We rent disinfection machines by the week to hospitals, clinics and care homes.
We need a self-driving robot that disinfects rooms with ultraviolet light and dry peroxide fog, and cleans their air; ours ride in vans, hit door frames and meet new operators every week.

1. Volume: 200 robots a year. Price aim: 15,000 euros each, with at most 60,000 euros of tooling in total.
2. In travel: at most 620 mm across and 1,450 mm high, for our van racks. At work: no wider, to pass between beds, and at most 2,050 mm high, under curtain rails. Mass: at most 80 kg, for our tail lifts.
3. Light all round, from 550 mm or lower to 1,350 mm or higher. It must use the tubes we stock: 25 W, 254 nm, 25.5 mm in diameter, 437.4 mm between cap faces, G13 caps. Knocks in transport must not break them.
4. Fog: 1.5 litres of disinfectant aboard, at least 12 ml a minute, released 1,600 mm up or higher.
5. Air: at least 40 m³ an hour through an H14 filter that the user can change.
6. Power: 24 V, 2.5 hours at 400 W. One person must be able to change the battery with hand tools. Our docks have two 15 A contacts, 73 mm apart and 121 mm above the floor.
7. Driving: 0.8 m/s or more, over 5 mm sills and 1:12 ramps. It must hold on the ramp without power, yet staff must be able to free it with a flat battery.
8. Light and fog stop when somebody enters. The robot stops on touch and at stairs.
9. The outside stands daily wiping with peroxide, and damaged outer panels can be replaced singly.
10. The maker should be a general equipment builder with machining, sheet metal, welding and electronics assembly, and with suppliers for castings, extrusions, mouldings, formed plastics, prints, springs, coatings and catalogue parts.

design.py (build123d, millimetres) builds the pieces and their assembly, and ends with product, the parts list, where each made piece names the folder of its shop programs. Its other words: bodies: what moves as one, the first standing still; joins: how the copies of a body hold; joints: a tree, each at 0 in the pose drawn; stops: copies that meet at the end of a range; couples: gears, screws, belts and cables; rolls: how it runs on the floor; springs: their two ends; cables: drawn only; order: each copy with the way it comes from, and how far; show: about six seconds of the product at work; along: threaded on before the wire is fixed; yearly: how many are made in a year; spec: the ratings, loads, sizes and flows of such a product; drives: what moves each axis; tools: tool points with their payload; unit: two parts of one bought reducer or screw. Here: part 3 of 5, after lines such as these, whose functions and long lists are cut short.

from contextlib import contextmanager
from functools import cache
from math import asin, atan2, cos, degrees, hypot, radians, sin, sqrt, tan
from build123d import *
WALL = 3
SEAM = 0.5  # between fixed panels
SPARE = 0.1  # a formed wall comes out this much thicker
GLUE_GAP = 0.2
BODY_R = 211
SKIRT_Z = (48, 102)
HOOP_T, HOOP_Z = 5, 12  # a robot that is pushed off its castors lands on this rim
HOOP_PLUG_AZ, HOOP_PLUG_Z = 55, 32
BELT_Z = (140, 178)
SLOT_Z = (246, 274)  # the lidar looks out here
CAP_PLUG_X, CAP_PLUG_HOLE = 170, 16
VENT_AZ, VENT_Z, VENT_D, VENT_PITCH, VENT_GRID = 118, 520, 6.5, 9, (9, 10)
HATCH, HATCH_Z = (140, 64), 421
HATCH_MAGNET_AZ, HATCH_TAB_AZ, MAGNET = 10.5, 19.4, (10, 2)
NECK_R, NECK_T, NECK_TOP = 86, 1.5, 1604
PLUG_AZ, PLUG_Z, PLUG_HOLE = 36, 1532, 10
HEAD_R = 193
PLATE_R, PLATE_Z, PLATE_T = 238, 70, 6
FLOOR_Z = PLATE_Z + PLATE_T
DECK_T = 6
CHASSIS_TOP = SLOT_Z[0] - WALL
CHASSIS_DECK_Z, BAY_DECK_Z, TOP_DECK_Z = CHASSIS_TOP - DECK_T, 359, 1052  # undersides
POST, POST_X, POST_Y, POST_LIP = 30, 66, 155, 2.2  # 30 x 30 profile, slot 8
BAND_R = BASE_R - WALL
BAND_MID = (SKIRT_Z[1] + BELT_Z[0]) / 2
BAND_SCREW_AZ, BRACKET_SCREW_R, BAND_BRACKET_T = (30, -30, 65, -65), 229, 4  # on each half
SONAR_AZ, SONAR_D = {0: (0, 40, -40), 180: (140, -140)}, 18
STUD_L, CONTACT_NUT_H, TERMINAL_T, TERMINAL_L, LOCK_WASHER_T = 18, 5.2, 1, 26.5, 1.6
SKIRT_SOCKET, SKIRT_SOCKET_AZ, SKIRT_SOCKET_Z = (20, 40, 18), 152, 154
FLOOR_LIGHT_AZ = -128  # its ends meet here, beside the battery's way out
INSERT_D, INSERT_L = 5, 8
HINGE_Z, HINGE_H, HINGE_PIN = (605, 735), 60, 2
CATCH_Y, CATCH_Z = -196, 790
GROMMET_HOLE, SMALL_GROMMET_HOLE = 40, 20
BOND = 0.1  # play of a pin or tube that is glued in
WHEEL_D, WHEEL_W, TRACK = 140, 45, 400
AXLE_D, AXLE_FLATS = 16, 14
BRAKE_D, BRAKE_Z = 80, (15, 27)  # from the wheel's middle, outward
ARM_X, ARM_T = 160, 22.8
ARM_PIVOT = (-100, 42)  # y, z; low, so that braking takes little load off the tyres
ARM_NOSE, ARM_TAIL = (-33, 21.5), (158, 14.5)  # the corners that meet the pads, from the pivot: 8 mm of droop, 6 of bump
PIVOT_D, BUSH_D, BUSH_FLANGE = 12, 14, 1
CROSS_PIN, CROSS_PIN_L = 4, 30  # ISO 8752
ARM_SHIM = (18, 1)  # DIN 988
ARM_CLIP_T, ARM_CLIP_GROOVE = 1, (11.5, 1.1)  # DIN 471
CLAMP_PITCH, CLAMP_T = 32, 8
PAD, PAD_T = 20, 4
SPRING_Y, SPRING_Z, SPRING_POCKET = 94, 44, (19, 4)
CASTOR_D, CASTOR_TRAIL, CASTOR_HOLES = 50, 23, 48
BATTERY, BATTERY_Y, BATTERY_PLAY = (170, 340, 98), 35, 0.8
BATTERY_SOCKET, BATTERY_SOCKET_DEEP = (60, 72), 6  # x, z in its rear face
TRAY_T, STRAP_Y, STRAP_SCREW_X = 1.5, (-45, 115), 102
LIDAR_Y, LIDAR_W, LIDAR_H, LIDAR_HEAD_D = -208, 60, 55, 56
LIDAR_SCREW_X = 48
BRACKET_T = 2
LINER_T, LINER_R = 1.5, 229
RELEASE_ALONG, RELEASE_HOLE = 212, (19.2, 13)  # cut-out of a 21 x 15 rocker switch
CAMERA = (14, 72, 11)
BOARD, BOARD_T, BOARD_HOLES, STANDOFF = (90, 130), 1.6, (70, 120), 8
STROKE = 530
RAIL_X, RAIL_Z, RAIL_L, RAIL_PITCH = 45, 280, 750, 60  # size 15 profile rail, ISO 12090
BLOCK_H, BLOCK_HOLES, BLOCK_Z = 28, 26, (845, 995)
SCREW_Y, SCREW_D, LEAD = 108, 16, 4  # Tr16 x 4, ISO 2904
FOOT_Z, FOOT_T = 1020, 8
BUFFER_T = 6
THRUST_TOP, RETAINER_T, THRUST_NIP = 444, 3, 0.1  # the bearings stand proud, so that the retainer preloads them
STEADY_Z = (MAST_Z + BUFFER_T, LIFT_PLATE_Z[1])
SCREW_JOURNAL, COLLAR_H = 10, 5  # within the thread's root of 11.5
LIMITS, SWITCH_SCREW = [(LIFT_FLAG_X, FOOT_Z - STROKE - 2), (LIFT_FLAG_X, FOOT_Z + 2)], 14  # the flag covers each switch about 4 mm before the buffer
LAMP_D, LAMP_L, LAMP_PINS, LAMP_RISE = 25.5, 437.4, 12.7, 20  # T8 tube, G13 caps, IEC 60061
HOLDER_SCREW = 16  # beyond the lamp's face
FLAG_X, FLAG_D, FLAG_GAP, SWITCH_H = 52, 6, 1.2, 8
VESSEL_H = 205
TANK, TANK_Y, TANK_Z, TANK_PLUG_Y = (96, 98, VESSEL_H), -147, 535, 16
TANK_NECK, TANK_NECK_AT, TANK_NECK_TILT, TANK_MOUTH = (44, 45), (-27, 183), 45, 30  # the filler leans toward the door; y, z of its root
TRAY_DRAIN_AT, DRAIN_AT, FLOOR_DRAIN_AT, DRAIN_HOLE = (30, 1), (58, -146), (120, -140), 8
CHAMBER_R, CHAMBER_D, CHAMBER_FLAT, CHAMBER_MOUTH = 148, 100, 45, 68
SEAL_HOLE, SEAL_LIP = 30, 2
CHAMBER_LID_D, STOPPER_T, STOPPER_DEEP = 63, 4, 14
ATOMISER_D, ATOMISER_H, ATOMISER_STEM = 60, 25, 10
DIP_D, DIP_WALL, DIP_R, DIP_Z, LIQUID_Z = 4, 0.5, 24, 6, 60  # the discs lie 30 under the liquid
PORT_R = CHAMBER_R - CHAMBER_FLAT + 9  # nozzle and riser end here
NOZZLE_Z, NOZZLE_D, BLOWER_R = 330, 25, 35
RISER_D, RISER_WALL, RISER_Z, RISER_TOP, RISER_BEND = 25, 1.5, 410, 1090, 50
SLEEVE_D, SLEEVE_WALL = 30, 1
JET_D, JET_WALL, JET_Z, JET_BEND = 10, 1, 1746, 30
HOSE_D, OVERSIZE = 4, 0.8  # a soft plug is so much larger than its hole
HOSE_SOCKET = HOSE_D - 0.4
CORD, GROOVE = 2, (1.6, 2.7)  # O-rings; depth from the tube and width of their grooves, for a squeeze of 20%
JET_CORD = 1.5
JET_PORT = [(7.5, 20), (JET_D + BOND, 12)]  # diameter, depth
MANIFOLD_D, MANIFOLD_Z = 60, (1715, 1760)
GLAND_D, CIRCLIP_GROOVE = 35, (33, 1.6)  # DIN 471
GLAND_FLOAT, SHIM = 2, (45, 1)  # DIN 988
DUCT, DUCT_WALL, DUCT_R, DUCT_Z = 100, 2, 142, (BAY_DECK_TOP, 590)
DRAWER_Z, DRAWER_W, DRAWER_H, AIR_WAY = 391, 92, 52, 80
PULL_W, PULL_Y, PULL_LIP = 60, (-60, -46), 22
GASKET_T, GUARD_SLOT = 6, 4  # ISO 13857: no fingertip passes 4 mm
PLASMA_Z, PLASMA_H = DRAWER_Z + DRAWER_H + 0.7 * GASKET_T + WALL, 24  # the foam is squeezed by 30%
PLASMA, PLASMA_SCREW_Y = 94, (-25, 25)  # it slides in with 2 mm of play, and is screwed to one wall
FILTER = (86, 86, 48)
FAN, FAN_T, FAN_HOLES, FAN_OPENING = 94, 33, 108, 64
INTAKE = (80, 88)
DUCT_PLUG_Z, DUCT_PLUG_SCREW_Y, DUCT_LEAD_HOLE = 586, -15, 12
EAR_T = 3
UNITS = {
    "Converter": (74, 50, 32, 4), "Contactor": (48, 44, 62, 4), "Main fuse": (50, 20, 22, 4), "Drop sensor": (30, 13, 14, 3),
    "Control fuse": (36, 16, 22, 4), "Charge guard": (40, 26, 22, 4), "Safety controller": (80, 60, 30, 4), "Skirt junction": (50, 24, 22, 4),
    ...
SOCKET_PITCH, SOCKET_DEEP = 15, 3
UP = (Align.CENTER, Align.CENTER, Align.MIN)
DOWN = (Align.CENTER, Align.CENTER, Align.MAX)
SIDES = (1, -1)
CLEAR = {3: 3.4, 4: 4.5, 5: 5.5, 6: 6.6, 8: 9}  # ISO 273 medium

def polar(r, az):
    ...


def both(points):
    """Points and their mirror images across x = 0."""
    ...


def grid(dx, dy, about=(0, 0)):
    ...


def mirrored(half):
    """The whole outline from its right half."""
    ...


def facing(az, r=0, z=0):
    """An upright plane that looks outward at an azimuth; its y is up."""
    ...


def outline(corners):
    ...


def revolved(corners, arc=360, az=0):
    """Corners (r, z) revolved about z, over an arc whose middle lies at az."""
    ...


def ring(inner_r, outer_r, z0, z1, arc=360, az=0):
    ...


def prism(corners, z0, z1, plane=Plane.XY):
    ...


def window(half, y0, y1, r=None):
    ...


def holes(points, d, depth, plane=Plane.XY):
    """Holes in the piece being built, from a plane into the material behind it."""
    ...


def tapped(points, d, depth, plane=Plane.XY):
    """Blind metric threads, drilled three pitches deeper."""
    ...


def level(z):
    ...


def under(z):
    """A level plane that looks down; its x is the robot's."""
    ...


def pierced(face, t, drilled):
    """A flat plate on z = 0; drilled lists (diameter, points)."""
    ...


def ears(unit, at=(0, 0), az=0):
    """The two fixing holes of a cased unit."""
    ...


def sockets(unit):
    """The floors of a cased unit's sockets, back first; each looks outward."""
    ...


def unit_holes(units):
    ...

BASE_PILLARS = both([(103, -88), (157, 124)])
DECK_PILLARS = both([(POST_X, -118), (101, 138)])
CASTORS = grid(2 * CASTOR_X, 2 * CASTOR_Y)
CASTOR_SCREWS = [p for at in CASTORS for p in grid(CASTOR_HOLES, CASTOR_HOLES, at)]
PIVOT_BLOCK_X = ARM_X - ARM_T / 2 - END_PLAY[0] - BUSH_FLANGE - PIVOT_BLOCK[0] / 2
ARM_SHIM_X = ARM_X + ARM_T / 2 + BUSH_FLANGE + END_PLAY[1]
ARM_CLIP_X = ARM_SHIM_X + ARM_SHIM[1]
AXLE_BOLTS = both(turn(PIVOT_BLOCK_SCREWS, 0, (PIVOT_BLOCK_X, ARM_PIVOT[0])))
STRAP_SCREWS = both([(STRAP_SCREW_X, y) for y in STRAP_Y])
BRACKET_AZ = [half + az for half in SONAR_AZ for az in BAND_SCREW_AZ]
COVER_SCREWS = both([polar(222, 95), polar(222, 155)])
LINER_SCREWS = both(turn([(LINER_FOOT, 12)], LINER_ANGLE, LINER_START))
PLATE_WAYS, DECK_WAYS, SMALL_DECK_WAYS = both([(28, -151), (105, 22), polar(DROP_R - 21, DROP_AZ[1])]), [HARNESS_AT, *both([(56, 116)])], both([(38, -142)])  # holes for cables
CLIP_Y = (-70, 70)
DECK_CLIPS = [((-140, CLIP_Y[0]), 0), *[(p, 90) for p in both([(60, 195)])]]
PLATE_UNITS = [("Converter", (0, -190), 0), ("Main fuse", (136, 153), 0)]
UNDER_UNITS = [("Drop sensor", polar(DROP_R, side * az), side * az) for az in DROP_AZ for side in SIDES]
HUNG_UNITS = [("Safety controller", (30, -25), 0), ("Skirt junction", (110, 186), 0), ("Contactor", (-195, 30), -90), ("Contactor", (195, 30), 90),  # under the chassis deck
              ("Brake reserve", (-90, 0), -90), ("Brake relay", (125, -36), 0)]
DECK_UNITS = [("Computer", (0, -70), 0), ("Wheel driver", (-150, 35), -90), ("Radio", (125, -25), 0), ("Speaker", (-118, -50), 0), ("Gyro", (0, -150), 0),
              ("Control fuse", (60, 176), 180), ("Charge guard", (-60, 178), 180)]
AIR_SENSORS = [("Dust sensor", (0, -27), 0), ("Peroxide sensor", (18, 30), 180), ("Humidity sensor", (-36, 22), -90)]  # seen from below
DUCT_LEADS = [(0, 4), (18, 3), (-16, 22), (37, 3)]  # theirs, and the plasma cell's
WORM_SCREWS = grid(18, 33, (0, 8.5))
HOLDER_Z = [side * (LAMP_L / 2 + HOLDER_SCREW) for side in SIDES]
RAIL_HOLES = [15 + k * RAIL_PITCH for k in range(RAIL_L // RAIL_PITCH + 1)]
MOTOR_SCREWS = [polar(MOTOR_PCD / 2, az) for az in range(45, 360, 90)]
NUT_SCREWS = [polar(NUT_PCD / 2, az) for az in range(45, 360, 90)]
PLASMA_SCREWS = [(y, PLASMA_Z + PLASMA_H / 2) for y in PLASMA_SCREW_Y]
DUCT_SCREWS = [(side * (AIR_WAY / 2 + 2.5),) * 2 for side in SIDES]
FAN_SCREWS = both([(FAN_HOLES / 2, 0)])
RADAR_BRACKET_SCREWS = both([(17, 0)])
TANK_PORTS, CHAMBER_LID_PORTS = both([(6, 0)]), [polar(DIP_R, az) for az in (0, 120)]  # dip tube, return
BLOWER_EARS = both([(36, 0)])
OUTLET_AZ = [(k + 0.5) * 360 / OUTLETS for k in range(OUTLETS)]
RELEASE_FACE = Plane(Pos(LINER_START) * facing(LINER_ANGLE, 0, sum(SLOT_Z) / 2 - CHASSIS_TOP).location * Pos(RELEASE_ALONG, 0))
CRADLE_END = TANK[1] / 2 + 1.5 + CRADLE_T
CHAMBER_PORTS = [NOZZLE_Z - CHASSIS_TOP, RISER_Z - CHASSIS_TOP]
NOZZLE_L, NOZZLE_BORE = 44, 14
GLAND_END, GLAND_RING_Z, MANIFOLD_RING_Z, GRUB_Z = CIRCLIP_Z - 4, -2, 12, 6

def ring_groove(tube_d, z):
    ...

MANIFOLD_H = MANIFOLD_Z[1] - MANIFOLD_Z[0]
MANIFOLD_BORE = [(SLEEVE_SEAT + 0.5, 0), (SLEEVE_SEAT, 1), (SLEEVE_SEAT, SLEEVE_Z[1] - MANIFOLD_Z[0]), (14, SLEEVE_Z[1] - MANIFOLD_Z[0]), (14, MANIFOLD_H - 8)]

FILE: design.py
def make_manifold():
    r = MANIFOLD_D / 2
    with BuildPart() as part:
        add(revolved([*MANIFOLD_BORE, (0, MANIFOLD_BORE[-1][1]), (0, MANIFOLD_H), (r, MANIFOLD_H), (r, 0)]))
        (way, way_depth), (seat, depth) = JET_PORT
        with Locations(*[facing(az, r, JET_Z - MANIFOLD_Z[0]).location for az in OUTLET_AZ]):
            add(revolved([(0, 0), (seat / 2, 0), (seat / 2, -depth), (way / 2, -depth - 0.3 * (seat - way)), (way / 2, -way_depth), (0, -way_depth)]), mode=Mode.SUBTRACT)
        add(ring_groove(SLEEVE_D, MANIFOLD_RING_Z), mode=Mode.SUBTRACT)
        holes([(0, GRUB_Z)], 5, r, facing(0, r))
        tapped(RADAR_BRACKET_SCREWS, 3, 8, level(MANIFOLD_H))
    return part.part


# ---- Air: in by the left holes, past the sensors, down through plasma cell and filter, and by the fan into the body
DRAWER_WINDOW = window(DRAWER_W / 2 + 1, DRAWER_Z - 2 - DUCT_Z[0], DRAWER_Z + DRAWER_H + 2 - DUCT_Z[0], 3.5)
INTAKE_WINDOW = window(INTAKE[0] / 2, VENT_Z - INTAKE[1] / 2 - DUCT_Z[0], VENT_Z + INTAKE[1] / 2 - DUCT_Z[0], 3.5)
DUCT_FIT = DUCT - 2 * DUCT_WALL - 0.8  # the tube's bore is left as extruded


def make_air_duct():
    with BuildPart() as part:
        with BuildSketch():
            Rectangle(DUCT, DUCT)
            Rectangle(DUCT - 2 * DUCT_WALL, DUCT - 2 * DUCT_WALL, mode=Mode.SUBTRACT)
        extrude(amount=DUCT_Z[1] - DUCT_Z[0])
        add(prism(DRAWER_WINDOW, -DUCT_WALL, 0, facing(0, DUCT / 2)), mode=Mode.SUBTRACT)
        add(prism(INTAKE_WINDOW, -DUCT_WALL, 0, facing(0, DUCT / 2)), mode=Mode.SUBTRACT)
        holes([(DUCT_PLUG_SCREW_Y, DUCT_PLUG_Z - DECK_T / 2)], CLEAR[3], DUCT, facing(90, DUCT / 2, -DUCT_Z[0]))
        holes(PLASMA_SCREWS, CLEAR[3], DUCT_WALL, facing(90, DUCT / 2, -DUCT_Z[0]))
    return part.part


def make_duct_plug():
    """Closes the duct and carries the air sensors; drawn with their side up."""
    with BuildPart() as part:
        add(pierced(outline(window(DUCT_FIT / 2, -DUCT_FIT / 2, DUCT_FIT / 2, 1)), DECK_T, [(DUCT_LEAD_HOLE, DUCT_LEADS), *unit_holes(AIR_SENSORS)]))
        for side in SIDES:
            tapped([(side * DUCT_PLUG_SCREW_Y, DECK_T / 2)], 3, 8, facing(side * 90, DUCT_FIT / 2))
    return part.part


def make_duct_seat():
    """Sits in the duct's foot; the drawer slides on it, and its bars guard the fan."""
    high = DRAWER_Z - DUCT_Z[0]
    with BuildPart() as part:
        with BuildSketch():
            RectangleRounded(DUCT_FIT, DUCT_FIT, 2)
            Rectangle(DUCT_FIT - 4, DUCT_FIT - 4, mode=Mode.SUBTRACT)
            with Locations(*DUCT_SCREWS):
                Rectangle(9, 9)
            with PolarLocations(DUCT / 2 - DUCT_WALL - BOND - 1, 4):  # a rib in the middle of each wall, which gives as the tube asks
                Circle(1)
        extrude(amount=high)
        with BuildSketch(level(high)):
            RectangleRounded(DUCT_FIT, DUCT_FIT, 2)
            with GridLocations(9.5, 0, 8, 1):
                Rectangle(7.5, AIR_WAY, mode=Mode.SUBTRACT)
        extrude(amount=-2.4)
        holes(DUCT_SCREWS, 2.8, 10, level(10))
    return part.part


MAGNET_R = BODY_R - WALL - BOND  # the outer face of a drawer front's magnet


def make_filter_drawer():
    """Its front lies on two magnets: pressed at one end it rocks out at the other, and bares a pull for four fingers."""
    back = DUCT / 2 - DUCT_WALL
    with BuildPart() as part:
        with BuildSketch():
            with Locations((0, DUCT_R)):
                Circle(BODY_R - WALL)
            add(outline(window(DRAWER_W / 2, -80, back)), mode=Mode.INTERSECT)
            add(outline(window(PULL_W / 2, *PULL_Y)), mode=Mode.SUBTRACT)
            RectangleRounded(AIR_WAY, AIR_WAY, 4, mode=Mode.SUBTRACT)
        extrude(amount=DRAWER_H)
        chamfer(part.edges().group_by(Axis.Z)[-1].sort_by(Axis.Y)[-1], 3)  # leads it under the gasket
        add(prism(window(PULL_W / 2, -80, PULL_Y[1]), PULL_LIP, DRAWER_H), mode=Mode.SUBTRACT)
        with Locations((0, 0, DRAWER_H)):
            Box(FILTER[0] + 0.6, FILTER[1] + 0.6, FILTER[2], align=DOWN, mode=Mode.SUBTRACT)
        with Locations(*[Pos(0, DUCT_R) * facing(side * HATCH_MAGNET_AZ, MAGNET_R - 2 * MAGNET[1], HATCH_Z - DRAWER_Z).location for side in SIDES]):
            Cylinder(MAGNET[0] / 2 + 0.3, 3 * MAGNET[1], align=UP, mode=Mode.SUBTRACT)
    return part.part


def make_filter_gasket():
    """Lies on the filter's frame and against the duct's walls, so that no air passes cell or filter by, and keeps the drawer in."""
    side = DUCT - 2 * DUCT_WALL + OVERSIZE
    with BuildPart() as part:
        with BuildSketch():
            RectangleRounded(side, side, 1)
            RectangleRounded(AIR_WAY, AIR_WAY, 3, mode=Mode.SUBTRACT)
        extrude(amount=GASKET_T)
    return part.part


def make_finger_guard():
    """Covers the electrodes when the drawer is out."""
    with BuildPart() as part:
        with BuildSketch():
            RectangleRounded(PLASMA, PLASMA, 2)
            with GridLocations(GUARD_SLOT + 3.5, AIR_WAY / 2 + 2, 11, 2):
                SlotOverall(AIR_WAY / 2 - 2, GUARD_SLOT, rotation=90, mode=Mode.SUBTRACT)
        extrude(amount=WALL)
    return part.part


def make_vent_collar():
    """Leads the room's air from the holes in the rear shell into the duct."""
    with BuildPart() as part:
        with BuildSketch():
            RectangleRounded(*[size + 2 * WALL for size in INTAKE], 3.5 + WALL)
            RectangleRounded(*INTAKE, 3.5, mode=Mode.SUBTRACT)
        extrude(amount=20)
        with Locations((0, 0, -DUCT_R - DUCT / 2)):
            Cylinder(BODY_R - WALL - SEAM, DUCT, rotation=(90, 0, 0), mode=Mode.INTERSECT)
    return part.part


def board():
    return pierced(outline(window(BOARD[0] / 2, -BOARD[1] / 2, BOARD[1] / 2, 3)), BOARD_T, [(3.2, grid(*BOARD_HOLES))])


def make_power_board():
    return board()


def make_motion_board():
    return board()


# ---- Standard parts
CAP_HEADS = {3: (5.5, 2.5), 4: (7, 3), 5: (8.5, 4), 6: (10, 5), 8: (13, 6)}  # ISO 4762: head, key
BUTTON_HEADS = {3: (5.7, 2), 4: (7.6, 2.5), 5: (9.5, 3), 6: (10.5, 4)}  # ISO 7380


def hexagon(across, z0, z1, mode=Mode.ADD):
    with BuildSketch(level(z0)) as sketch:
        RegularPolygon(across / 2, 6, major_radius=False)
    extrude(sketch.sketch, amount=z1 - z0, mode=mode)


def shank(d, length):
    return [(0, -length), (0.39 * d, -length), (d / 2, 0.11 * d - length), (d / 2, 0)]


def keyed(corners, key, depth):
    """A turned part with a hexagon socket in its top."""
    with BuildPart() as part:
        add(revolved(corners))
        hexagon(key, corners[-1][1] - depth, corners[-1][1], Mode.SUBTRACT)
    return part.part


def make_cap_screw(d=4, length=12):
    head, key = CAP_HEADS[d]
    return keyed([*shank(d, length), (head / 2, 0), (head / 2, 0.9 * d), (head / 2 - 0.08 * d, d), (0, d)], key, 0.55 * d)


def make_button_screw(d=4, length=8):
    head, key = BUTTON_HEADS[d]
    return keyed([*shank(d, length), (head / 2, 0), (head / 2, 0.2 * d, 0.3 * d), (0.4 * d, 0.55 * d), (0, 0.55 * d)], key, 0.33 * d)


def make_tapping_screw(d=3.5, length=13):
    with BuildPart() as part:
        add(revolved([(0, -length), (0.1 * d, -length), (d / 2, 0.8 * d - length), (d / 2, 0), (0.95 * d, 0), (0.95 * d, 0.83 * d, 0.35 * d), (0, 0.83 * d)]))
        with Locations(Pos(0, 0, 0.83 * d), Location((0, 0, 0.83 * d), 90)):
            Box(d, 0.2 * d, 0.45 * d, align=DOWN, mode=Mode.SUBTRACT)
    return part.part


def make_set_screw():
    return keyed([*shank(4, 5), (0, 0)], 2, 2)


def make_grub_screw():
    return keyed([*shank(5, 12), (0, 0)], 2.5, 3)


def make_stud():
    return revolved([*shank(5, 25), (0, 0)])


def make_arm_bush():
    bore, seat = PIVOT_D / 2 + 0.02, BUSH_D / 2 + 0.02
    return revolved([(bore, -8), (seat, -8), (seat, 0), (10, 0), (10, BUSH_FLANGE), (bore, BUSH_FLANGE)])


def make_arm_shim():
    return ring(PIVOT_D / 2 + 0.05, ARM_SHIM[0] / 2, 0, ARM_SHIM[1])


def make_arm_circlip():
    r = ARM_CLIP_GROOVE[0] / 2
    with BuildPart() as part:
        with BuildSketch():
            with Locations((0, 0.4)):
                Circle(r + 1.4)
            Rectangle(10, 20, align=(Align.CENTER, Align.MAX))  # lugs
            Circle(r + 3.3, mode=Mode.INTERSECT)
            Circle(r, mode=Mode.SUBTRACT)
            Rectangle(3.3, 20, align=(Align.CENTER, Align.MAX), mode=Mode.SUBTRACT)
            with Locations(*both([(3.3, -6.5)])):
                Circle(0.85, mode=Mode.SUBTRACT)
        extrude(amount=ARM_CLIP_T)
    return part.part


def make_slot_nut():
    """z = 0 is the profile's face."""
    with BuildPart() as part:
        add(prism(mirrored([(5, -7), (7.7, -4.3), (7.7, -POST_LIP), (3.9, -POST_LIP), (3.9, -0.7)]), -8, 8, Plane.XZ))
        holes([(0, 0)], 6, 8)
        with Locations((0, 5.5, -7)):  # the sprung ball keeps it where it is set
            Sphere(2)
    return part.part


def make_lug_insert():
    return ring(2, INSERT_D / 2, -INSERT_L, 0)


def make_standoff():
    with BuildPart() as part:
        hexagon(5.5, 0, STANDOFF)
        Cylinder(1.5, 6, align=DOWN)
        holes([(0, 0)], 3, 6, level(STANDOFF))
    return part.part


def pin(d, length):
    with BuildPart() as part:
        Cylinder(d / 2, length, align=UP)
        chamfer(part.edges().filter_by(GeomType.CIRCLE), 0.2)
    return part.part


def make_hinge_pin():
    return pin(HINGE_PIN, HINGE_H)


def make_cross_pin():
    r, half, wall = CROSS_PIN / 2 + 0.02, CROSS_PIN_L / 2, 0.8
    return revolved([(r - wall, -half), (r - 0.2, -half), (r, wall - half), (r, half - wall), (r - 0.2, half), (r - wall, half)], 345)


def make_flag_pin():
    return pin(FLAG_D, 16)


def make_stop_pin():
    return pin(FLAG_D, 20)


def make_lid_magnet():
    return pin(*MAGNET)


def hole_plug(panel):
    return revolved([(0, 0), (4, 0), (4, -9), (4.6, -9), (5.4, -panel - 0.5), (PLUG_HOLE / 2 - 0.05, -panel - 0.3), (PLUG_HOLE / 2 - 0.05, 0), (6.5, 0), (6.5, 1.5, 1.2), (0, 1.5)])


def make_hole_plug():
    return hole_plug(NECK_T)


def make_hoop_plug():
    return hole_plug(HOOP_T)


def make_cap_plug():
    r = CAP_PLUG_HOLE / 2 - 0.1
    return revolved([(0, -0.6), (r - 1, -0.6), (r - 1, -10), (r - 0.4, -10), (r + 0.5, -WALL - 0.8), (r, -WALL - 0.6), (r, 0), (r + 2.5, 0), (r + 2, 0.6), (0, 0.6)])

def grommet(hole, bore, panel):
    """It is pushed in from one side, bead first; the panel lies on z = 0."""
    r, flange = hole / 2, 0.6 * hole + 0.5
    return revolved([(bore / 2, -2), (r - 0.5, -2), (r + 1, -0.4), (r + 1, 0), (r, 0), (r, panel), (flange, panel), (flange, panel + 2, 0.8), (bore / 2, panel + 2)])


def make_grommet():
    return grommet(GROMMET_HOLE, 32, DECK_T)


def make_small_grommet():
    return grommet(SMALL_GROMMET_HOLE, 15, DECK_T)


def make_outlet_grommet():
    return grommet(SMALL_GROMMET_HOLE, 15, WALL)


def make_chamber_seal():
    return grommet(SEAL_HOLE, RISER_D - 1, WALL)


def make_lid_seal():
    return grommet(CHAMBER_MOUTH, CHAMBER_LID_D - 1, WALL)


SPIGOT_H = 10


def make_drain_spigot():
    with BuildPart() as part:
        add(grommet(DRAIN_HOLE + OVERSIZE, HOSE_SOCKET, WALL))
        add(ring(HOSE_SOCKET / 2, 3, WALL, WALL + SPIGOT_H))
    return part.part


def make_lead_seal():
    return grommet(DUCT_LEAD_HOLE + OVERSIZE, 2.7, DECK_T)


def saddle(high):
    """The leads run along y."""
    with BuildPart() as part:
        add(prism(window(6, -9, 9, 1), 0, 1.5))
        add(prism(mirrored([(5.5, 0), (5.5, high + 1, 2)]), -2.5, 2.5, Plane.XZ))
        add(prism(window(4.5, 1.5, high, 1), -3, 3, Plane.XZ), mode=Mode.SUBTRACT)
    return part.part


def make_cable_clip():
    return saddle(10)


def make_wire_saddle():
    return saddle(20)


def o_ring(bore, cord):
    with BuildPart() as part:
        Torus((bore + cord) / 2, cord / 2)
    return part.part


def make_riser_ring():
    return o_ring(RISER_D, CORD)


def make_sleeve_ring():
    return o_ring(SLEEVE_D, CORD)


def make_jet_ring():
    return o_ring(JET_D, JET_CORD)


def make_circlip():
    r = CIRCLIP_GROOVE[0] / 2
    with BuildPart() as part:
        with BuildSketch():
            with Locations((0, 0.8)):
                Circle(r + 3.1)
            Rectangle(15, 30, align=(Align.CENTER, Align.MAX))  # lugs
            Circle(r + 5.6, mode=Mode.INTERSECT)
            Circle(r, mode=Mode.SUBTRACT)
            Rectangle(5, 30, align=(Align.CENTER, Align.MAX), mode=Mode.SUBTRACT)
            with Locations(*both([(5, -19)])):
                Circle(1.25, mode=Mode.SUBTRACT)
        extrude(amount=1.5)
    return part.part


def make_gland_shim():
    return ring(GLAND_D / 2 + 0.05, SHIM[0] / 2, 0, SHIM[1])


def nut(d, across, high):
    with BuildPart() as part:
        hexagon(across, 0, high)
        holes([(0, 0)], d, high, level(high))
    return part.part


def make_contact_nut():
    return nut(6, 10, CONTACT_NUT_H)


def make_lock_washer():
    with BuildPart() as part:
        add(ring(3.4, 5.9, 0, LOCK_WASHER_T))
        with Locations(Location((5, 0, LOCK_WASHER_T / 2), (30, 0, 0))):  # the split
            Box(6, 0.4, 6, mode=Mode.SUBTRACT)
    return part.part


BARREL_Z = 2.8


def make_ring_terminal():
    with BuildPart() as part:
        with BuildSketch():
            Circle(6)
            Rectangle(14, 4.8, align=(Align.MIN, Align.CENTER))
            Circle(3.2, mode=Mode.SUBTRACT)
        extrude(amount=TERMINAL_T)
        with Locations(facing(90, TERMINAL_L, BARREL_Z).location):  # barrel and sleeve, crimped
            Cylinder(3.35, 13.5, align=DOWN)
    return part.part


NIPPLE_L = 14


def make_hose_nipple():
    with BuildPart() as part:
        add(revolved([*shank(5, 5), (3, 0), (3, NIPPLE_L), (0, NIPPLE_L)]))
        hexagon(7, 0, 3)
        hexagon(8, NIPPLE_L - 8, NIPPLE_L)  # the union nut that clamps the hose
        holes([(0, 0)], 2, NIPPLE_L + 5, level(NIPPLE_L))
    return part.part


def make_bay_inner_ring():
    return ring(7.5, 9.6, 0, 7)


def make_bay_outer_ring():
    return ring(9.65, 14, 0, 7)


def make_thrust_inner_ring():
    return ring(5, 7.55, 0, 16)


def make_thrust_outer_ring():
    return ring(7.6, 13, 0, 16)


def make_steady_inner_ring():
    return ring(5, 7.55, 0, 8)


def make_steady_outer_ring():
    return ring(7.6, 13, 0, 8)


# ---- Bought units
AXLE_END = ARM_X - ARM_T / 2 - 3 - TRACK / 2


def make_wheel_stator():
    with BuildPart() as part:
        add(revolved([(0, AXLE_END), (AXLE_D / 2, AXLE_END), (AXLE_D / 2, -15), (47, -15), (47, 15), (AXLE_D / 2, 15), (AXLE_D / 2, BRAKE_Z[1] + 2), (0, BRAKE_Z[1] + 2)]))
        with Locations(*[(0, side * (AXLE_FLATS / 2 + 1), AXLE_END) for side in SIDES]):
            Box(AXLE_D, 2, ARM_T + 3, align=UP, mode=Mode.SUBTRACT)
    return part.part


def make_wheel_brake():
    """Keyed on the axle inside the hub; its springs hold the wheel until its coil is fed."""
    return ring(AXLE_D / 2, BRAKE_D / 2, *BRAKE_Z)


def make_wheel_rotor():
    r, w, bore, drum, z = WHEEL_D / 2 - 13, WHEEL_W / 2, AXLE_D / 2 + 0.05, BRAKE_D / 2 + 0.5, BRAKE_Z[1] + 0.2
    return revolved([(bore, -w), (r, -w, 2), (r, w, 2), (drum + 4, w), (drum + 4, z + 4, 3), (0, z + 4), (0, z + 2), (bore, z + 2), (bore, z), (drum, z), (drum, 15.1),
                     (47.5, 15.1), (47.5, -15.1), (bore, -15.1)])


def make_tyre():
    r, w = WHEEL_D / 2, WHEEL_W / 2 - 2
    return revolved([(r - 13, -w), (r, -w, 9), (r, w, 9), (r - 13, w)])


CASTOR_AXLE = (CASTOR_TRAIL, CASTOR_D / 2 - PLATE_Z)  # y, z from the plate's top


def make_castor_plate():
    with BuildPart() as part:
        add(prism(window(30, -30, 30, 5), -2, 0))
        holes(grid(CASTOR_HOLES, CASTOR_HOLES), 6.2, 2)
        add(revolved([(0, -14), (5.8, -14), (5.8, -12.1), (4, -12.1), (4, -5.9), (18.4, -5.9), (14.4, -2), (0, -2)]))  # ball race and king pin
    return part.part


def make_castor_fork():
    y, z = CASTOR_AXLE
    with BuildPart() as part:
        add(prism([(-20, -10), (-20, -18), (y - 4, z - 8, 6), (y + 9, z - 8, 6), (20, -10)], -14.5, 14.5, Plane.YZ))
        add(prism(window(12.5, -PLATE_Z, -12), -50, 50, Plane.XZ), mode=Mode.SUBTRACT)
        add(revolved([(0, -10), (20, -10), (18.4, -6), (0, -6)]))
        holes([(0, 0)], 8.2, 14)
        with Locations(Location((0, y, z), (0, 90, 0))):
            Cylinder(3, 37)
    return part.part


def make_castor_wheel():
    r = CASTOR_D / 2
    return revolved([(3.1, -12.3), (7.4, -12.3), (7.4, -5), (17, -5), (17, -10), (r, -10, 3), (r, 10, 3), (17, 10), (17, 5), (7.4, 5), (7.4, 12.3), (3.1, 12.3)])


def make_battery():
    with BuildPart() as part:
        Box(*BATTERY, align=UP)
        fillet(part.edges(), 5)
        with Locations(*[facing(180, BATTERY[1] / 2).location * Pos(p) for p in both([BATTERY_SOCKET])]):  # sockets: charge, discharge
            Box(32, 14, BATTERY_SOCKET_DEEP, align=DOWN, mode=Mode.SUBTRACT)
    return part.part


def make_cased_unit(unit="Gyro", fins=0):
    """A unit's case, with two fixing ears and its keyed sockets."""
    length, width, height, screw = UNITS[unit]
    with BuildPart() as part:
        add(prism(window(length / 2, -width / 2, width / 2, 3), 0, height))
        add(prism(window(length / 2 + 10, -6, 6, 3), 0, EAR_T))
        holes(ears(unit), CLEAR[screw], EAR_T, level(EAR_T))
        with Locations(*sockets(unit)):
            add(prism([(-6, -3), (6, -3), (6, 1.5), (4.5, 3), (-6, 3)], 0, SOCKET_DEEP), mode=Mode.SUBTRACT)
        if fins:
            with Locations((0, 0, height)):
                with GridLocations((length - 10) / fins, 0, fins, 1):
                    Box((length - 10) / fins - 2, width, 7, align=DOWN, mode=Mode.SUBTRACT)
    return part.part


def make_dosing_pump():
    with BuildPart() as part:
        add(make_cased_unit("Dosing pump"))
        with Locations(facing(0, UNITS["Dosing pump"][1] / 2, 26).location):  # roller head
            Cylinder(20, 18, align=UP)
    return part.part


def make_lidar():
    with BuildPart() as part:
        add(prism(window(LIDAR_W / 2, -LIDAR_W / 2, LIDAR_W / 2, 6), 0, LIDAR_H - 0.5))
        add(revolved([(0, 20), (LIDAR_HEAD_D / 2, 20), (LIDAR_HEAD_D / 2, LIDAR_H + 30, 3), (0, LIDAR_H + 30)]))
        holes(both([(LIDAR_W / 3, 0)]), 3, 6, under(0))
    return part.part


def make_sonar():
    return revolved([(0, -20), (SONAR_D / 2 - 0.05, -20), (SONAR_D / 2 - 0.05, 0), (SONAR_D / 2 + 1.5, 0), (SONAR_D / 2 + 1, 0.8), (0, 0.8)])


def make_charging_contact():
    return revolved([*shank(6, STUD_L), (10, 0), (10, 2.5, 1.5), (0, 2.5)])


def make_skirt_socket():
    return prism(window(SKIRT_SOCKET[0] / 2, -SKIRT_SOCKET[1] / 2, SKIRT_SOCKET[1] / 2, 3), 0, SKIRT_SOCKET[2])


def make_depth_camera():
    """Stands upright behind the door's window, and sees from the floor 0.7 m ahead to above the head."""
    with BuildPart() as part:
        add(prism(window(CAMERA[0] / 2, -CAMERA[1] / 2, CAMERA[1] / 2, 2), -CAMERA[2], 0))
        holes([(0, y) for y in (-25, 0, 25)], 8, 1)  # two lenses and the projector
    return part.part


RELEASE_TABS = [(0, 0, -20), (7, 0, -20)]


def make_brake_release():
    half = RELEASE_HOLE[0] / 2 - 0.15
    with BuildPart() as part:
        add(prism(window(10.5, -7.5, 7.5, 1), 0, 2))
        Box(2 * half, RELEASE_HOLE[1] - 0.3, 12.5, align=DOWN)
        add(prism(mirrored([(half, -8), (half + 0.7, -LINER_T - 0.6), (half, -LINER_T)]), -3, 3, Plane.XZ))  # snap wedges
        add(prism([(-8, 2), (8, 2), (7.5, 5), (0, 2.6), (-8, 2.6)], -5.5, 5.5, Plane.XZ))
        with Locations(*RELEASE_TABS):
            Box(0.8, 4.8, 7.5, align=UP)
    return part.part


def make_floor_light():
    return ring(PLATE_R + HOOP_T, PLATE_R + HOOP_T + 3, 0, 10, 350)


def make_head_light():
    return ring(HEAD_R - 3.5 - WALL, HEAD_R - 1 - WALL, -5, 5, 350)


def make_rail():
    with BuildPart() as part:
        add(prism(mirrored([(7.5, 0), (7.5, 5), (5.5, 7), (5.5, 9.5), (7.5, 11.5), (7.5, 15)]), -RAIL_L, 0, Plane.XZ))
        for d, depth in ((CLEAR[4], 15), (7.5, 5)):
            holes([(0, z) for z in RAIL_HOLES], d, depth, level(15))
    return part.part


def make_rail_block():
    with BuildPart() as part:
        add(prism(window(17, 4.3, BLOCK_H), -19.7, 19.7, Plane.XZ))
        add(prism(window(16.5, 4.3, BLOCK_H - 4), -30.7, 30.7, Plane.XZ))
        add(prism(mirrored([(7.55, 0), (7.55, 5.05), (5.55, 7.05), (5.55, 9.45), (7.55, 11.45), (7.55, 15.05)]), -31, 31, Plane.XZ), mode=Mode.SUBTRACT)
        holes(grid(BLOCK_HOLES, BLOCK_HOLES), 4, 5, level(BLOCK_H))
    return part.part


STEADY_SEAT = STEADY_Z[0] + 4


def make_lead_screw():
    top, r, journal = STEADY_SEAT - THRUST_TOP, SCREW_D / 2, SCREW_JOURNAL / 2
    seat = (SCREW_JOURNAL + 0.01) / 2
    return revolved([(0, -57), (3.5, -57), (4, -56.5), (4, -35), (journal, -35), (journal, COLLAR_H), (r, COLLAR_H), (r, top - 1), (r - 1, top), (seat, top), (seat, top + 9.5),
                     (4.5, top + 10), (0, top + 10)])


def make_thrust_collar():
    """Pressed on the journal against the thread's core; it gives the bearing a full shoulder."""
    return ring(SCREW_JOURNAL / 2, 7.5, 0, COLLAR_H)


NUT_L = FOOT_Z - STROKE - THRUST_TOP - RETAINER_T - BUFFER_T  # below the mast foot


def make_lead_nut():
    with BuildPart() as part:
        add(revolved([(SCREW_D / 2, -NUT_L), (14, -NUT_L), (14, -10), (24, -10), (24, 0), (14, 0), (14, 3), (SCREW_D / 2, 3)]))
        Box(60, 40, 100, mode=Mode.INTERSECT)
        holes(NUT_SCREWS, CLEAR[5], 10)
    return part.part


def make_lock_nut():
    with BuildPart() as part:
        hexagon(16, -16, -8)
        Cylinder(7.5, 8, align=DOWN)
        holes([(0, 0)], SCREW_JOURNAL, 16)
    return part.part


def make_coupling():
    with BuildPart() as part:
        add(ring(4, 10, 0, 26))
        with Locations((7, 0, 4), (7, 0, 22)):  # clamping slits
            Box(8, 1, 8, mode=Mode.SUBTRACT)
    return part.part


def make_lift_motor():
    with BuildPart() as part:
        add(revolved([(0, -128), (18, -128, 2), (18, -108.5), (20.5, -108.5), (20.5, -41.5), (21, -41.5), (21, 0), (12.5, 0), (12.5, 2.5), (4.05, 2.5), (4.05, -10), (0, -10)]))
        holes(MOTOR_SCREWS, 4, 8)
    return part.part


def flatted_shaft(d, across, z0, z1, flat):
    with BuildPart() as part:
        add(revolved([(0, z0), (d / 2, z0), (d / 2, z1 - 0.4), (d / 2 - 0.4, z1), (0, z1)]))
        add(prism(window(d, -d, d / 2 - across), z1 - flat, z1), mode=Mode.SUBTRACT)
    return part.part


def make_lift_motor_shaft():
    return flatted_shaft(8, 7, -10, 22, 16)


def make_worm_motor():
    with BuildPart() as part:
        add(prism(window(16, -14.5, 31.5, 3), -25, 0))
        with Locations(facing(180, 31.5, -12.5).location):
            Cylinder(12.2, 31, align=UP)
        holes([(0, 0)], 6.1, 20)
        holes(WORM_SCREWS, 3, 5)
    return part.part


def make_worm_motor_shaft():
    return flatted_shaft(6, 5.5, -20, 14, 11)


def make_limit_switch():
    with BuildPart() as part:
        add(prism([(-4, 0), (SWITCH_SCREW + 5, 0), (SWITCH_SCREW + 5, 3), (8, 3), (8, SWITCH_H), (-4, SWITCH_H)], -4, 4, Plane.YZ))
        holes([(0, SWITCH_SCREW)], CLEAR[3], 3, level(3))
    return part.part


LAMP_CAP, LAMP_PLAY = 16, 0.8


def make_lamp_tube():
    with BuildPart() as part:
        Cylinder(LAMP_D / 2, LAMP_L - 2 * LAMP_CAP)
    return part.part


def make_lamp_cap():
    with BuildPart() as part:
        Cylinder(LAMP_D / 2, LAMP_CAP, align=DOWN)
        with GridLocations(LAMP_PINS, 0, 2, 1):
            Cylinder(1.2, 7, align=UP)
    return part.part


def make_lamp_holder():
    """Stands on z = 0; the lamp's end lies at y = 0 and its pins push into the two slots."""
    with BuildPart() as part:
        add(prism(mirrored([(13, 0), (13, LAMP_RISE + 10, 10)]), -10, -LAMP_PLAY, Plane.XZ))
        add(prism(window(13, 5, HOLDER_SCREW + 5, 2), 0, 2))
        with GridLocations(LAMP_PINS, 0, 2, 1):
            add(prism(window(1.2, LAMP_RISE - 1.2, 40), -7.5, 0, Plane.XZ), mode=Mode.SUBTRACT)
        holes([(0, HOLDER_SCREW)], CLEAR[3], 2, level(2))
    return part.part


def make_stop_body():
    return revolved([(0, -13), (11, -13), (11, 0), (14.75, 0), (14.75, 11, 1.2), (9.1, 11), (9.1, 5), (0, 5)])


def make_stop_head():
    return revolved([(0, 10), (9, 10), (9, 20), (20, 20, 1.5), (20, 39, 9), (0, 39)])


def make_stop_nut():
    return ring(11, 14.5, -6, 0)


def make_stop_contacts():
    with BuildPart() as part:
        add(prism(window(14.75, -14.75, 14.75, 2), -19, -13))
        add(prism(window(10, -19, 19), -47, -19))
    return part.part


def make_power_button():
    return revolved([(0, -32), (9, -32), (9, -18), (11, -18), (11, 0), (12.5, 0), (11.5, 2), (8.5, 2), (8.5, 1), (7.5, 1), (7.5, 2), (0, 2)])


def make_power_button_nut():
    with BuildPart() as part:
        hexagon(26, -2.5, 0)
        holes([(0, 0)], 22, 2.5)
    return part.part


RESET_TABS = [(x, 0, -33) for x in (-4, 0, 4)]


def make_reset_button():
    with BuildPart() as part:
        add(revolved([(0, -26), (7, -26), (7, -15), (8, -15), (8, 0), (9, 0), (9, 1.2), (8.2, 2), (6, 2), (6, 2.3), (0, 2.3)]))
        with Locations(*RESET_TABS):
            Box(0.5, 2.8, 7, align=UP)
    return part.part


def make_reset_button_nut():
    return nut(16, 18, 3)


CATCH_SCREW = 22


def make_door_catch():
    with BuildPart() as part:
        add(prism(window(8, -10, 10, 2), 0, -CATCH_Y - POST_Y - POST / 2))
        add(prism(window(8, -CATCH_SCREW - 8, 0, 2), 0, 3))
        holes([(0, -CATCH_SCREW)], CLEAR[6], 3, level(3))
    return part.part


def make_filler_cap():
    """A soft bung whose bead snaps under the mouth, with a grip and a vent."""
    r = (TANK_MOUTH + OVERSIZE) / 2
    with BuildPart() as part:
        add(revolved([(0, 0), (r - 2.5, 0), (r - 2.5, -8), (r - 0.8, -8), (r + 0.5, -5), (r, -4), (r, 0), (r + 4, 0), (r + 4, 4, 1.5), (0, 4)]))
        add(prism(window(11, 0, 16, 4), -2, 2, Plane.XZ))
        holes([(0, 8)], 1.5, 4, level(4))
    return part.part


def make_atomiser():
    """Three discs at 1.7 MHz throw off drops of about 4 micrometres. It hangs on its stem, which takes the lead; the flat passes the dip tube."""
    foot = WALL + 2
    with BuildPart() as part:
        add(revolved([(0, foot), (ATOMISER_D / 2, foot, 2), (ATOMISER_D / 2, foot + ATOMISER_H, 2), (ATOMISER_STEM / 2, foot + ATOMISER_H),
                      (ATOMISER_STEM / 2, VESSEL_H + 12), (0, VESSEL_H + 12)]))
        split(bisect_by=facing(0, DIP_R - DIP_D), keep=Keep.BOTTOM)
        holes([polar(17, az) for az in (60, 180, 300)], 16, 2, level(foot + ATOMISER_H))
    return part.part


def make_level_sensor():
    return prism(window(12, -15, 15, 3), 0, CRADLE_END - TANK[1] / 2)


def make_fog_blower():
    """The nozzle sits in the outlet."""
    mouth = facing(0, PORT_R + 8 - NOZZLE_L - BLOWER_R, NOZZLE_Z - CHASSIS_TOP)
    with BuildPart() as part:
        add(revolved([(0, 0), (22, 0), (22, 55), (29, 58), (29, 108, 4), (0, 108)]))
        add(prism(window(41, -6, 6, 3), 0, EAR_T))
        with Locations(mouth.location):
            Cylinder(NOZZLE_D / 2 + 3, 20, align=DOWN)
        holes([(0, 0)], NOZZLE_D + BOND, 8, mouth)
        holes([(0, 0)], NOZZLE_BORE, 40, mouth)
        holes([(0, 0)], 26, 32, level(108))
        holes(BLOWER_EARS, CLEAR[4], EAR_T, level(EAR_T))
    return part.part


def make_filter():
    with BuildPart() as part:
        Box(*FILTER, align=UP)
        with Locations((0, 0, FILTER[2])):
            with GridLocations(3, 0, 26, 1):  # pleats
                Box(1.5, AIR_WAY, FILTER[2] - 4, align=DOWN, mode=Mode.SUBTRACT)
    return part.part


def make_plasma_cell():
    with BuildPart() as part:
        with BuildSketch():
            RectangleRounded(PLASMA, PLASMA, 2)
            with GridLocations(9, 0, 8, 1):  # gaps between the electrodes
                Rectangle(7, AIR_WAY, mode=Mode.SUBTRACT)
        extrude(amount=PLASMA_H)
        holes([(y, PLASMA_H / 2) for y in PLASMA_SCREW_Y], 3, 8, facing(90, PLASMA / 2))
    return part.part


def scroll(wall):
    """The fan's casing in plan; it blows toward +y."""
    r = FAN / 2 - wall
    with BuildSketch() as sketch:
        with Locations((3, 0)):
            Circle(r)
            add(outline([(wall, 0), (r, 0), (r, FAN / 2 + 1), (wall, FAN / 2 + 1)]))
    return sketch.face()


def make_fan_frame():
    """z = 0 is the inlet's face."""
    with BuildPart() as part:
        add(prism(scroll(0), 0, FAN_T))
        add(prism(window(FAN_HOLES / 2 + 5, -5, 5, 3), 0, EAR_T))
        add(prism(scroll(2), 2, FAN_T - 2), mode=Mode.SUBTRACT)
        holes([(0, 0)], FAN_OPENING, 2, level(2))
        holes(FAN_SCREWS, CLEAR[4], EAR_T, level(EAR_T))
        with Locations((0, 0, FAN_T)):
            Cylinder(4, 17, align=DOWN)
    return part.part


def make_fan_rotor():
    back = FAN_T - 2.5
    with BuildPart() as part:
        add(revolved([(0, 12), (16, 12, 5), (16, back - 1.5), (39, back - 1.5), (39, back), (4.05, back), (4.05, FAN_T - 17), (0, FAN_T - 17)]))
        with Locations((0, 0, back)):
            with PolarLocations(35, 24):
                Box(7, 1, back - 3, align=DOWN, rotation=(0, 0, 35))
    return part.part


# ---- Where each copy goes, in the order of assembly
PLACES, BODIES, JOINS, ORDER = {}, {"frame": []}, [], []
bench = [ORDER]
ABOVE, BELOW, FRONT, BACK = (0, 0, 1), (0, 0, -1), (0, -1, 0), (0, 1, 0)
FLIP = Rot(0, 180, 0)
HAND = {1: "right", -1: "left"}  # as seen from the front


def at(az, r=0, z=0):
    """A place whose -y looks outward."""
    return Rot(0, 0, az) * Pos(0, -r, z)


def outward(az):
    return (*polar(1, az), 0)


def normal(place):
    return tuple(Plane(place).z_dir)


def step(names, way, travel):
    moves = {} if way is None else {"path": way} if isinstance(way, list) else {"from": way, "travel": travel}
    bench[-1].append({"put": names, **moves})


def put(piece, places, way=ABOVE, travel=40, body="frame", along=False, **joins):
    """Copies of a piece as one step, or along with the step before; joins are how=copy."""
    first = len(PLACES.setdefault(piece, []))
    PLACES[piece] += places if isinstance(places, list) else [places]
    names = [f"{piece}-{k + 1}" for k in range(first, len(PLACES[piece]))]
    BODIES.setdefault(body, []).extend(names)
    JOINS.extend([name, other, how] for how, others in joins.items() for other in ([others] if isinstance(others, str) else others) for name in names)
    if along:
        bench[-1][-1]["put"] += names
    else:
        step(list(names), way, travel)
    return names[0]


def screw(kind, place, points=((0, 0),), body="frame", beyond=()):
    """Screws whose heads bear on the plane of a place; beyond is their further way out. Machine screws are bought with a locking patch."""
    travel = float(kind.rpartition("x")[2]) + 1
    put(kind, [place * Pos(p) for p in points], [tuple(Plane(place).z_dir * travel), *beyond] if beyond else normal(place), travel, body)


def fit(unit, place, body="frame", length=8, way=None):
    put(unit, place, way or normal(place), 20, body)
    screw(f"Cap screw M{UNITS[unit][3]}x{length}", place * Pos(0, 0, EAR_T), ears(unit), body)


@contextmanager
def group(name, way=ABOVE, travel=100):
    """What is built aside and then goes in as one."""
    bench.append([])
    yield
    steps = bench.pop()
    bench[-1].append({"group": name, "steps": steps})
    step([f"@{name}"], way, travel)


def height(z):
    return Pos(0, 0, z)


def beneath(z):
    """Looks down; x is turned round."""
    return Pos(0, 0, z) * FLIP


def reverse(points):
    return [(-x, y) for x, y in points]


def fit_holders(floor, body, length):
    """The two holders of a lamp on a reflector's floor."""
    ends = [floor * Rot(0, 0, az) * Pos(0, LAMP_L / 2) for az in (0, 180)]
    holders = [put("Lamp holder", end, normal(floor), body=body) for end in ends]
    screw(f"Button screw M3x{length}", floor * height(2), [(0, z) for z in HOLDER_Z], body)
    LAMPS.append((floor, body, holders))


def fit_stopper(piece, place, seal, ports, tubes):
    """A stopper with its fittings, sealed with PTFE tape, and its tubes; place is the vessel's floor under it."""
    plug = put(piece, place * height(VESSEL_H + SEAL_LIP), None, press=seal)
    put("Hose nipple", [place * Pos(*p, VESSEL_H + SEAL_LIP + STOPPER_T) for p in ports])
    for tube, p in zip(tubes, ports):
        put(tube, place * Pos(p), BELOW, glue=plug)


LAMPS = []

# Base plate, castors and drive axle
put("Base plate", height(PLATE_Z), None)
put("Base hoop", height(HOOP_Z), BELOW, weld="Base plate-1")  # stitch welded, MIG
put("Floor light", at(FLOOR_LIGHT_AZ + 180, 0, SKIRT_Z[0] + 4), BELOW, 50, glue="Base hoop-1")  # wrapped round the hoop, not slid on
for az in (HOOP_PLUG_AZ, -HOOP_PLUG_AZ):
    put("Hoop plug", facing(az, PLATE_R + HOOP_T, HOOP_PLUG_Z).location, outward(az), 15, snap="Base hoop-1")
put("Small grommet", [Pos(*p, PLATE_Z) for p in PLATE_WAYS])
put("Base pillar", [Pos(*p, FLOOR_Z) for p in BASE_PILLARS])
screw("Cap screw M8x20", beneath(PLATE_Z), BASE_PILLARS)
for k, spot in enumerate(CASTORS, 1):
    castor = Pos(*spot, PLATE_Z)
    put("Castor plate", castor, BELOW, 80)
    put("Castor fork", castor, body=f"castor fork {k}", along=True)
    put("Castor wheel", castor * Pos(0, *CASTOR_AXLE) * Rot(0, 90, 0), body=f"castor wheel {k}", along=True)
screw("Button screw M6x8", beneath(PLATE_Z - 2), CASTOR_SCREWS)
put("Stop pad", [Pos(side * ARM_X, ARM_PIVOT[0] + corner[0], PLATE_Z - PAD_T) for side in SIDES for corner in (ARM_NOSE, ARM_TAIL)], BELOW, glue="Base plate-1")
put("Spring cup", [Pos(side * ARM_X, SPRING_Y, PLATE_Z) for side in SIDES], BELOW, glue="Base plate-1")
put("Wheel spring", [Pos(side * ARM_X, SPRING_Y, SPRING_Z) for side in SIDES], BELOW)
with group("drive axle", BELOW, 150):
    shaft = put("Cross shaft", Pos(0, *ARM_PIVOT) * facing(90).location, None)
    for side in SIDES:
        arm, wheel, out = f"{HAND[side]} swing arm", f"{HAND[side]} wheel", (side, 0, 0)
        block = put("Pivot block", Pos(side * PIVOT_BLOCK_X, ARM_PIVOT[0]) * beneath(PLATE_Z), out, 60)
        put("Cross pin", Pos(side * PIVOT_BLOCK_X, *ARM_PIVOT) * facing(0).location, FRONT, press=[block, shaft])
        with group(arm, out, 40):
            pivot = Pos(side * ARM_X, *ARM_PIVOT)
            swing = put("Swing arm", pivot * facing(90).location, None, body=arm)
            for az in (90, -90):
                put("Arm bush", pivot * facing(az, ARM_T / 2).location, outward(az), body=arm, press=swing)
        put("Arm shim", Pos(0, *ARM_PIVOT) * facing(side * 90, ARM_SHIM_X).location, out, 10)
        put("Arm circlip", Pos(0, *ARM_PIVOT) * facing(side * 90, ARM_CLIP_X).location, out, 10, snap=shaft)
        hub = facing(side * 90, TRACK / 2, WHEEL_D / 2).location
        put("Wheel stator", hub, body=arm)
        put("Wheel brake", hub, body=arm, along=True)
        put("Wheel rotor", hub, body=wheel, along=True)
        put("Tyre", hub, body=wheel, along=True)
        clamp = Pos(side * ARM_X, 0, (WHEEL_D + AXLE_FLATS) / 2) * Rot(0, 0, 90)
        put("Axle clamp", clamp, body=arm)
        screw("Cap screw M6x20", clamp * height(CLAMP_T), both([(CLAMP_PITCH / 2, 0)]), arm)
screw("Cap screw M6x16", height(FLOOR_Z), AXLE_BOLTS)

# Supply
for unit, spot, az in PLATE_UNITS:
    fit(unit, Location((*spot, FLOOR_Z), az))
for unit, spot, az in UNDER_UNITS:
    fit(unit, Location(spot, az) * beneath(PLATE_Z))
put("Battery tray", height(FLOOR_Z))
put("Battery strap", [Pos(0, y, FLOOR_Z + TRAY_T) for y in STRAP_Y])
screw("Cap screw M5x8", height(FLOOR_Z + 2 * TRAY_T), STRAP_SCREWS)
put("Band bracket", [at(az, BRACKET_SCREW_R, FLOOR_Z) for az in BRACKET_AZ])
screw("Cap screw M5x10", height(FLOOR_Z + BAND_BRACKET_T), [polar(BRACKET_SCREW_R, az) for az in BRACKET_AZ])

# Chassis deck with lidar, computer, driver and fog generator
with group("chassis deck"):
    put("Chassis deck", height(CHASSIS_DECK_Z), None)
    put("Grommet", [Pos(*p, CHASSIS_DECK_Z) for p in DECK_WAYS])
    put("Small grommet", [Pos(*p, CHASSIS_DECK_Z) for p in SMALL_DECK_WAYS])
    put("Cable clip", [Location(p, az) * beneath(CHASSIS_DECK_Z) for p, az in DECK_CLIPS], BELOW, glue="Chassis deck-1")
    put("Wire saddle", [Pos(p) * beneath(CHASSIS_DECK_Z) for p in both([(140, CLIP_Y[1] + 2)])], BELOW, glue="Chassis deck-1")
    put("Deck pillar", [Pos(*p, CHASSIS_TOP) for p in DECK_PILLARS])
    screw("Cap screw M8x20", beneath(CHASSIS_DECK_Z), DECK_PILLARS)
    for unit, spot, az in HUNG_UNITS:
        fit(unit, Location(spot, az) * beneath(CHASSIS_DECK_Z))
    lidar = Pos(0, LIDAR_Y)
    put("Lidar bracket", lidar * beneath(CHASSIS_DECK_Z), BELOW)
    screw("Cap screw M4x8", lidar * beneath(CHASSIS_DECK_Z - BRACKET_T), both([(LIDAR_SCREW_X, 0)]))
    put("Lidar", lidar * height(CHASSIS_TOP - LIDAR_H), travel=60)
    screw("Cap screw M3x6", lidar * beneath(CHASSIS_TOP - LIDAR_H - BRACKET_T), both([(LIDAR_W / 3, 0)]))
screw("Cap screw M8x20", height(CHASSIS_TOP), BASE_PILLARS)
for unit, spot, az in DECK_UNITS:
    fit(unit, Location((*spot, CHASSIS_TOP), az))
with group("fog generator"):
    chamber = at(VENT_AZ, CHAMBER_R, CHASSIS_TOP) * Rot(0, 0, 180)
    nozzle = at(VENT_AZ, PORT_R, NOZZLE_Z) * Rot(-90, 0, 0)
    put("Fog chamber", chamber, None)
    put("Chamber seal", [chamber * facing(0, CHAMBER_FLAT - WALL, z).location for z in CHAMBER_PORTS], normal(nozzle), snap="Fog chamber-1")
    put("Lid seal", chamber * height(VESSEL_H - WALL), snap="Fog chamber-1")
    with group("atomiser", travel=VESSEL_H + 10):
        fit_stopper("Chamber lid", chamber, "Lid seal-1", CHAMBER_LID_PORTS, ["Dip tube", "Level tube"])
        put("Atomiser", chamber, BELOW, VESSEL_H + 15, glue="Chamber lid-1")
    put("Fog nozzle", nozzle, normal(nozzle), press="Chamber seal-1")
    put("Fog blower", at(VENT_AZ, BLOWER_R, CHASSIS_TOP), normal(nozzle), glue="Fog nozzle-1")  # silicone adhesive
screw("Cap screw M4x8", at(VENT_AZ, BLOWER_R, CHASSIS_TOP + EAR_T), BLOWER_EARS)


def fit_skirt(name, half, piece, contacts=()):
    with group(name, outward(half), 280):
        strip = put(piece, Pos(), None)
        skirt = put("Skirt", at(half, 0, SKIRT_Z[0]), BELOW, glue=strip)
        put("Belt", at(half, 0, BELT_Z[0]), glue=strip)
        put("Safety edge", at(half), outward(half), glue=skirt)
        for az in SONAR_AZ[half]:
            put("Sonar", facing(az, BAND_R, BAND_MID).location, outward(az), glue=strip)
        for az in contacts:
            put("Charging contact", facing(az, BAND_R, BAND_MID).location, outward(az))
            inside, inward = facing(az, BAND_R - WALL - 0.05, BAND_MID).location * FLIP * Rot(0, 0, 90), outward(az + 180)
            # The terminal is clamped between two nuts, so that no plastic lies in the joint
            for part, t in (("Contact nut", CONTACT_NUT_H), ("Ring terminal", TERMINAL_T), ("Lock washer", LOCK_WASHER_T), ("Contact nut", CONTACT_NUT_H)):
                put(part, inside, inward)
                inside = inside * height(t)
        if contacts:
            put("Skirt socket", facing(SKIRT_SOCKET_AZ, BAND_R - WALL - GLUE_GAP, SKIRT_SOCKET_Z).location * FLIP, outward(SKIRT_SOCKET_AZ + 180), glue=strip)
    for az in BAND_SCREW_AZ:
        screw("Black screw M4x8", facing(half + az, BAND_R, BAND_MID).location)


# Base covers
fit_skirt("front skirt", 0, "Sensor band")
put("Base cover", Pos(), travel=300)
screw("Button screw M4x8", height(SLOT_Z[0] + SPARE), COVER_SCREWS)
put("Slot liner", height(CHASSIS_TOP), travel=130)
screw("Button screw M4x8", height(CHASSIS_TOP + LINER_T), LINER_SCREWS)
put("Brake release", height(CHASSIS_TOP) * RELEASE_FACE.location, tuple(RELEASE_FACE.z_dir), 25, snap="Slot liner-1")
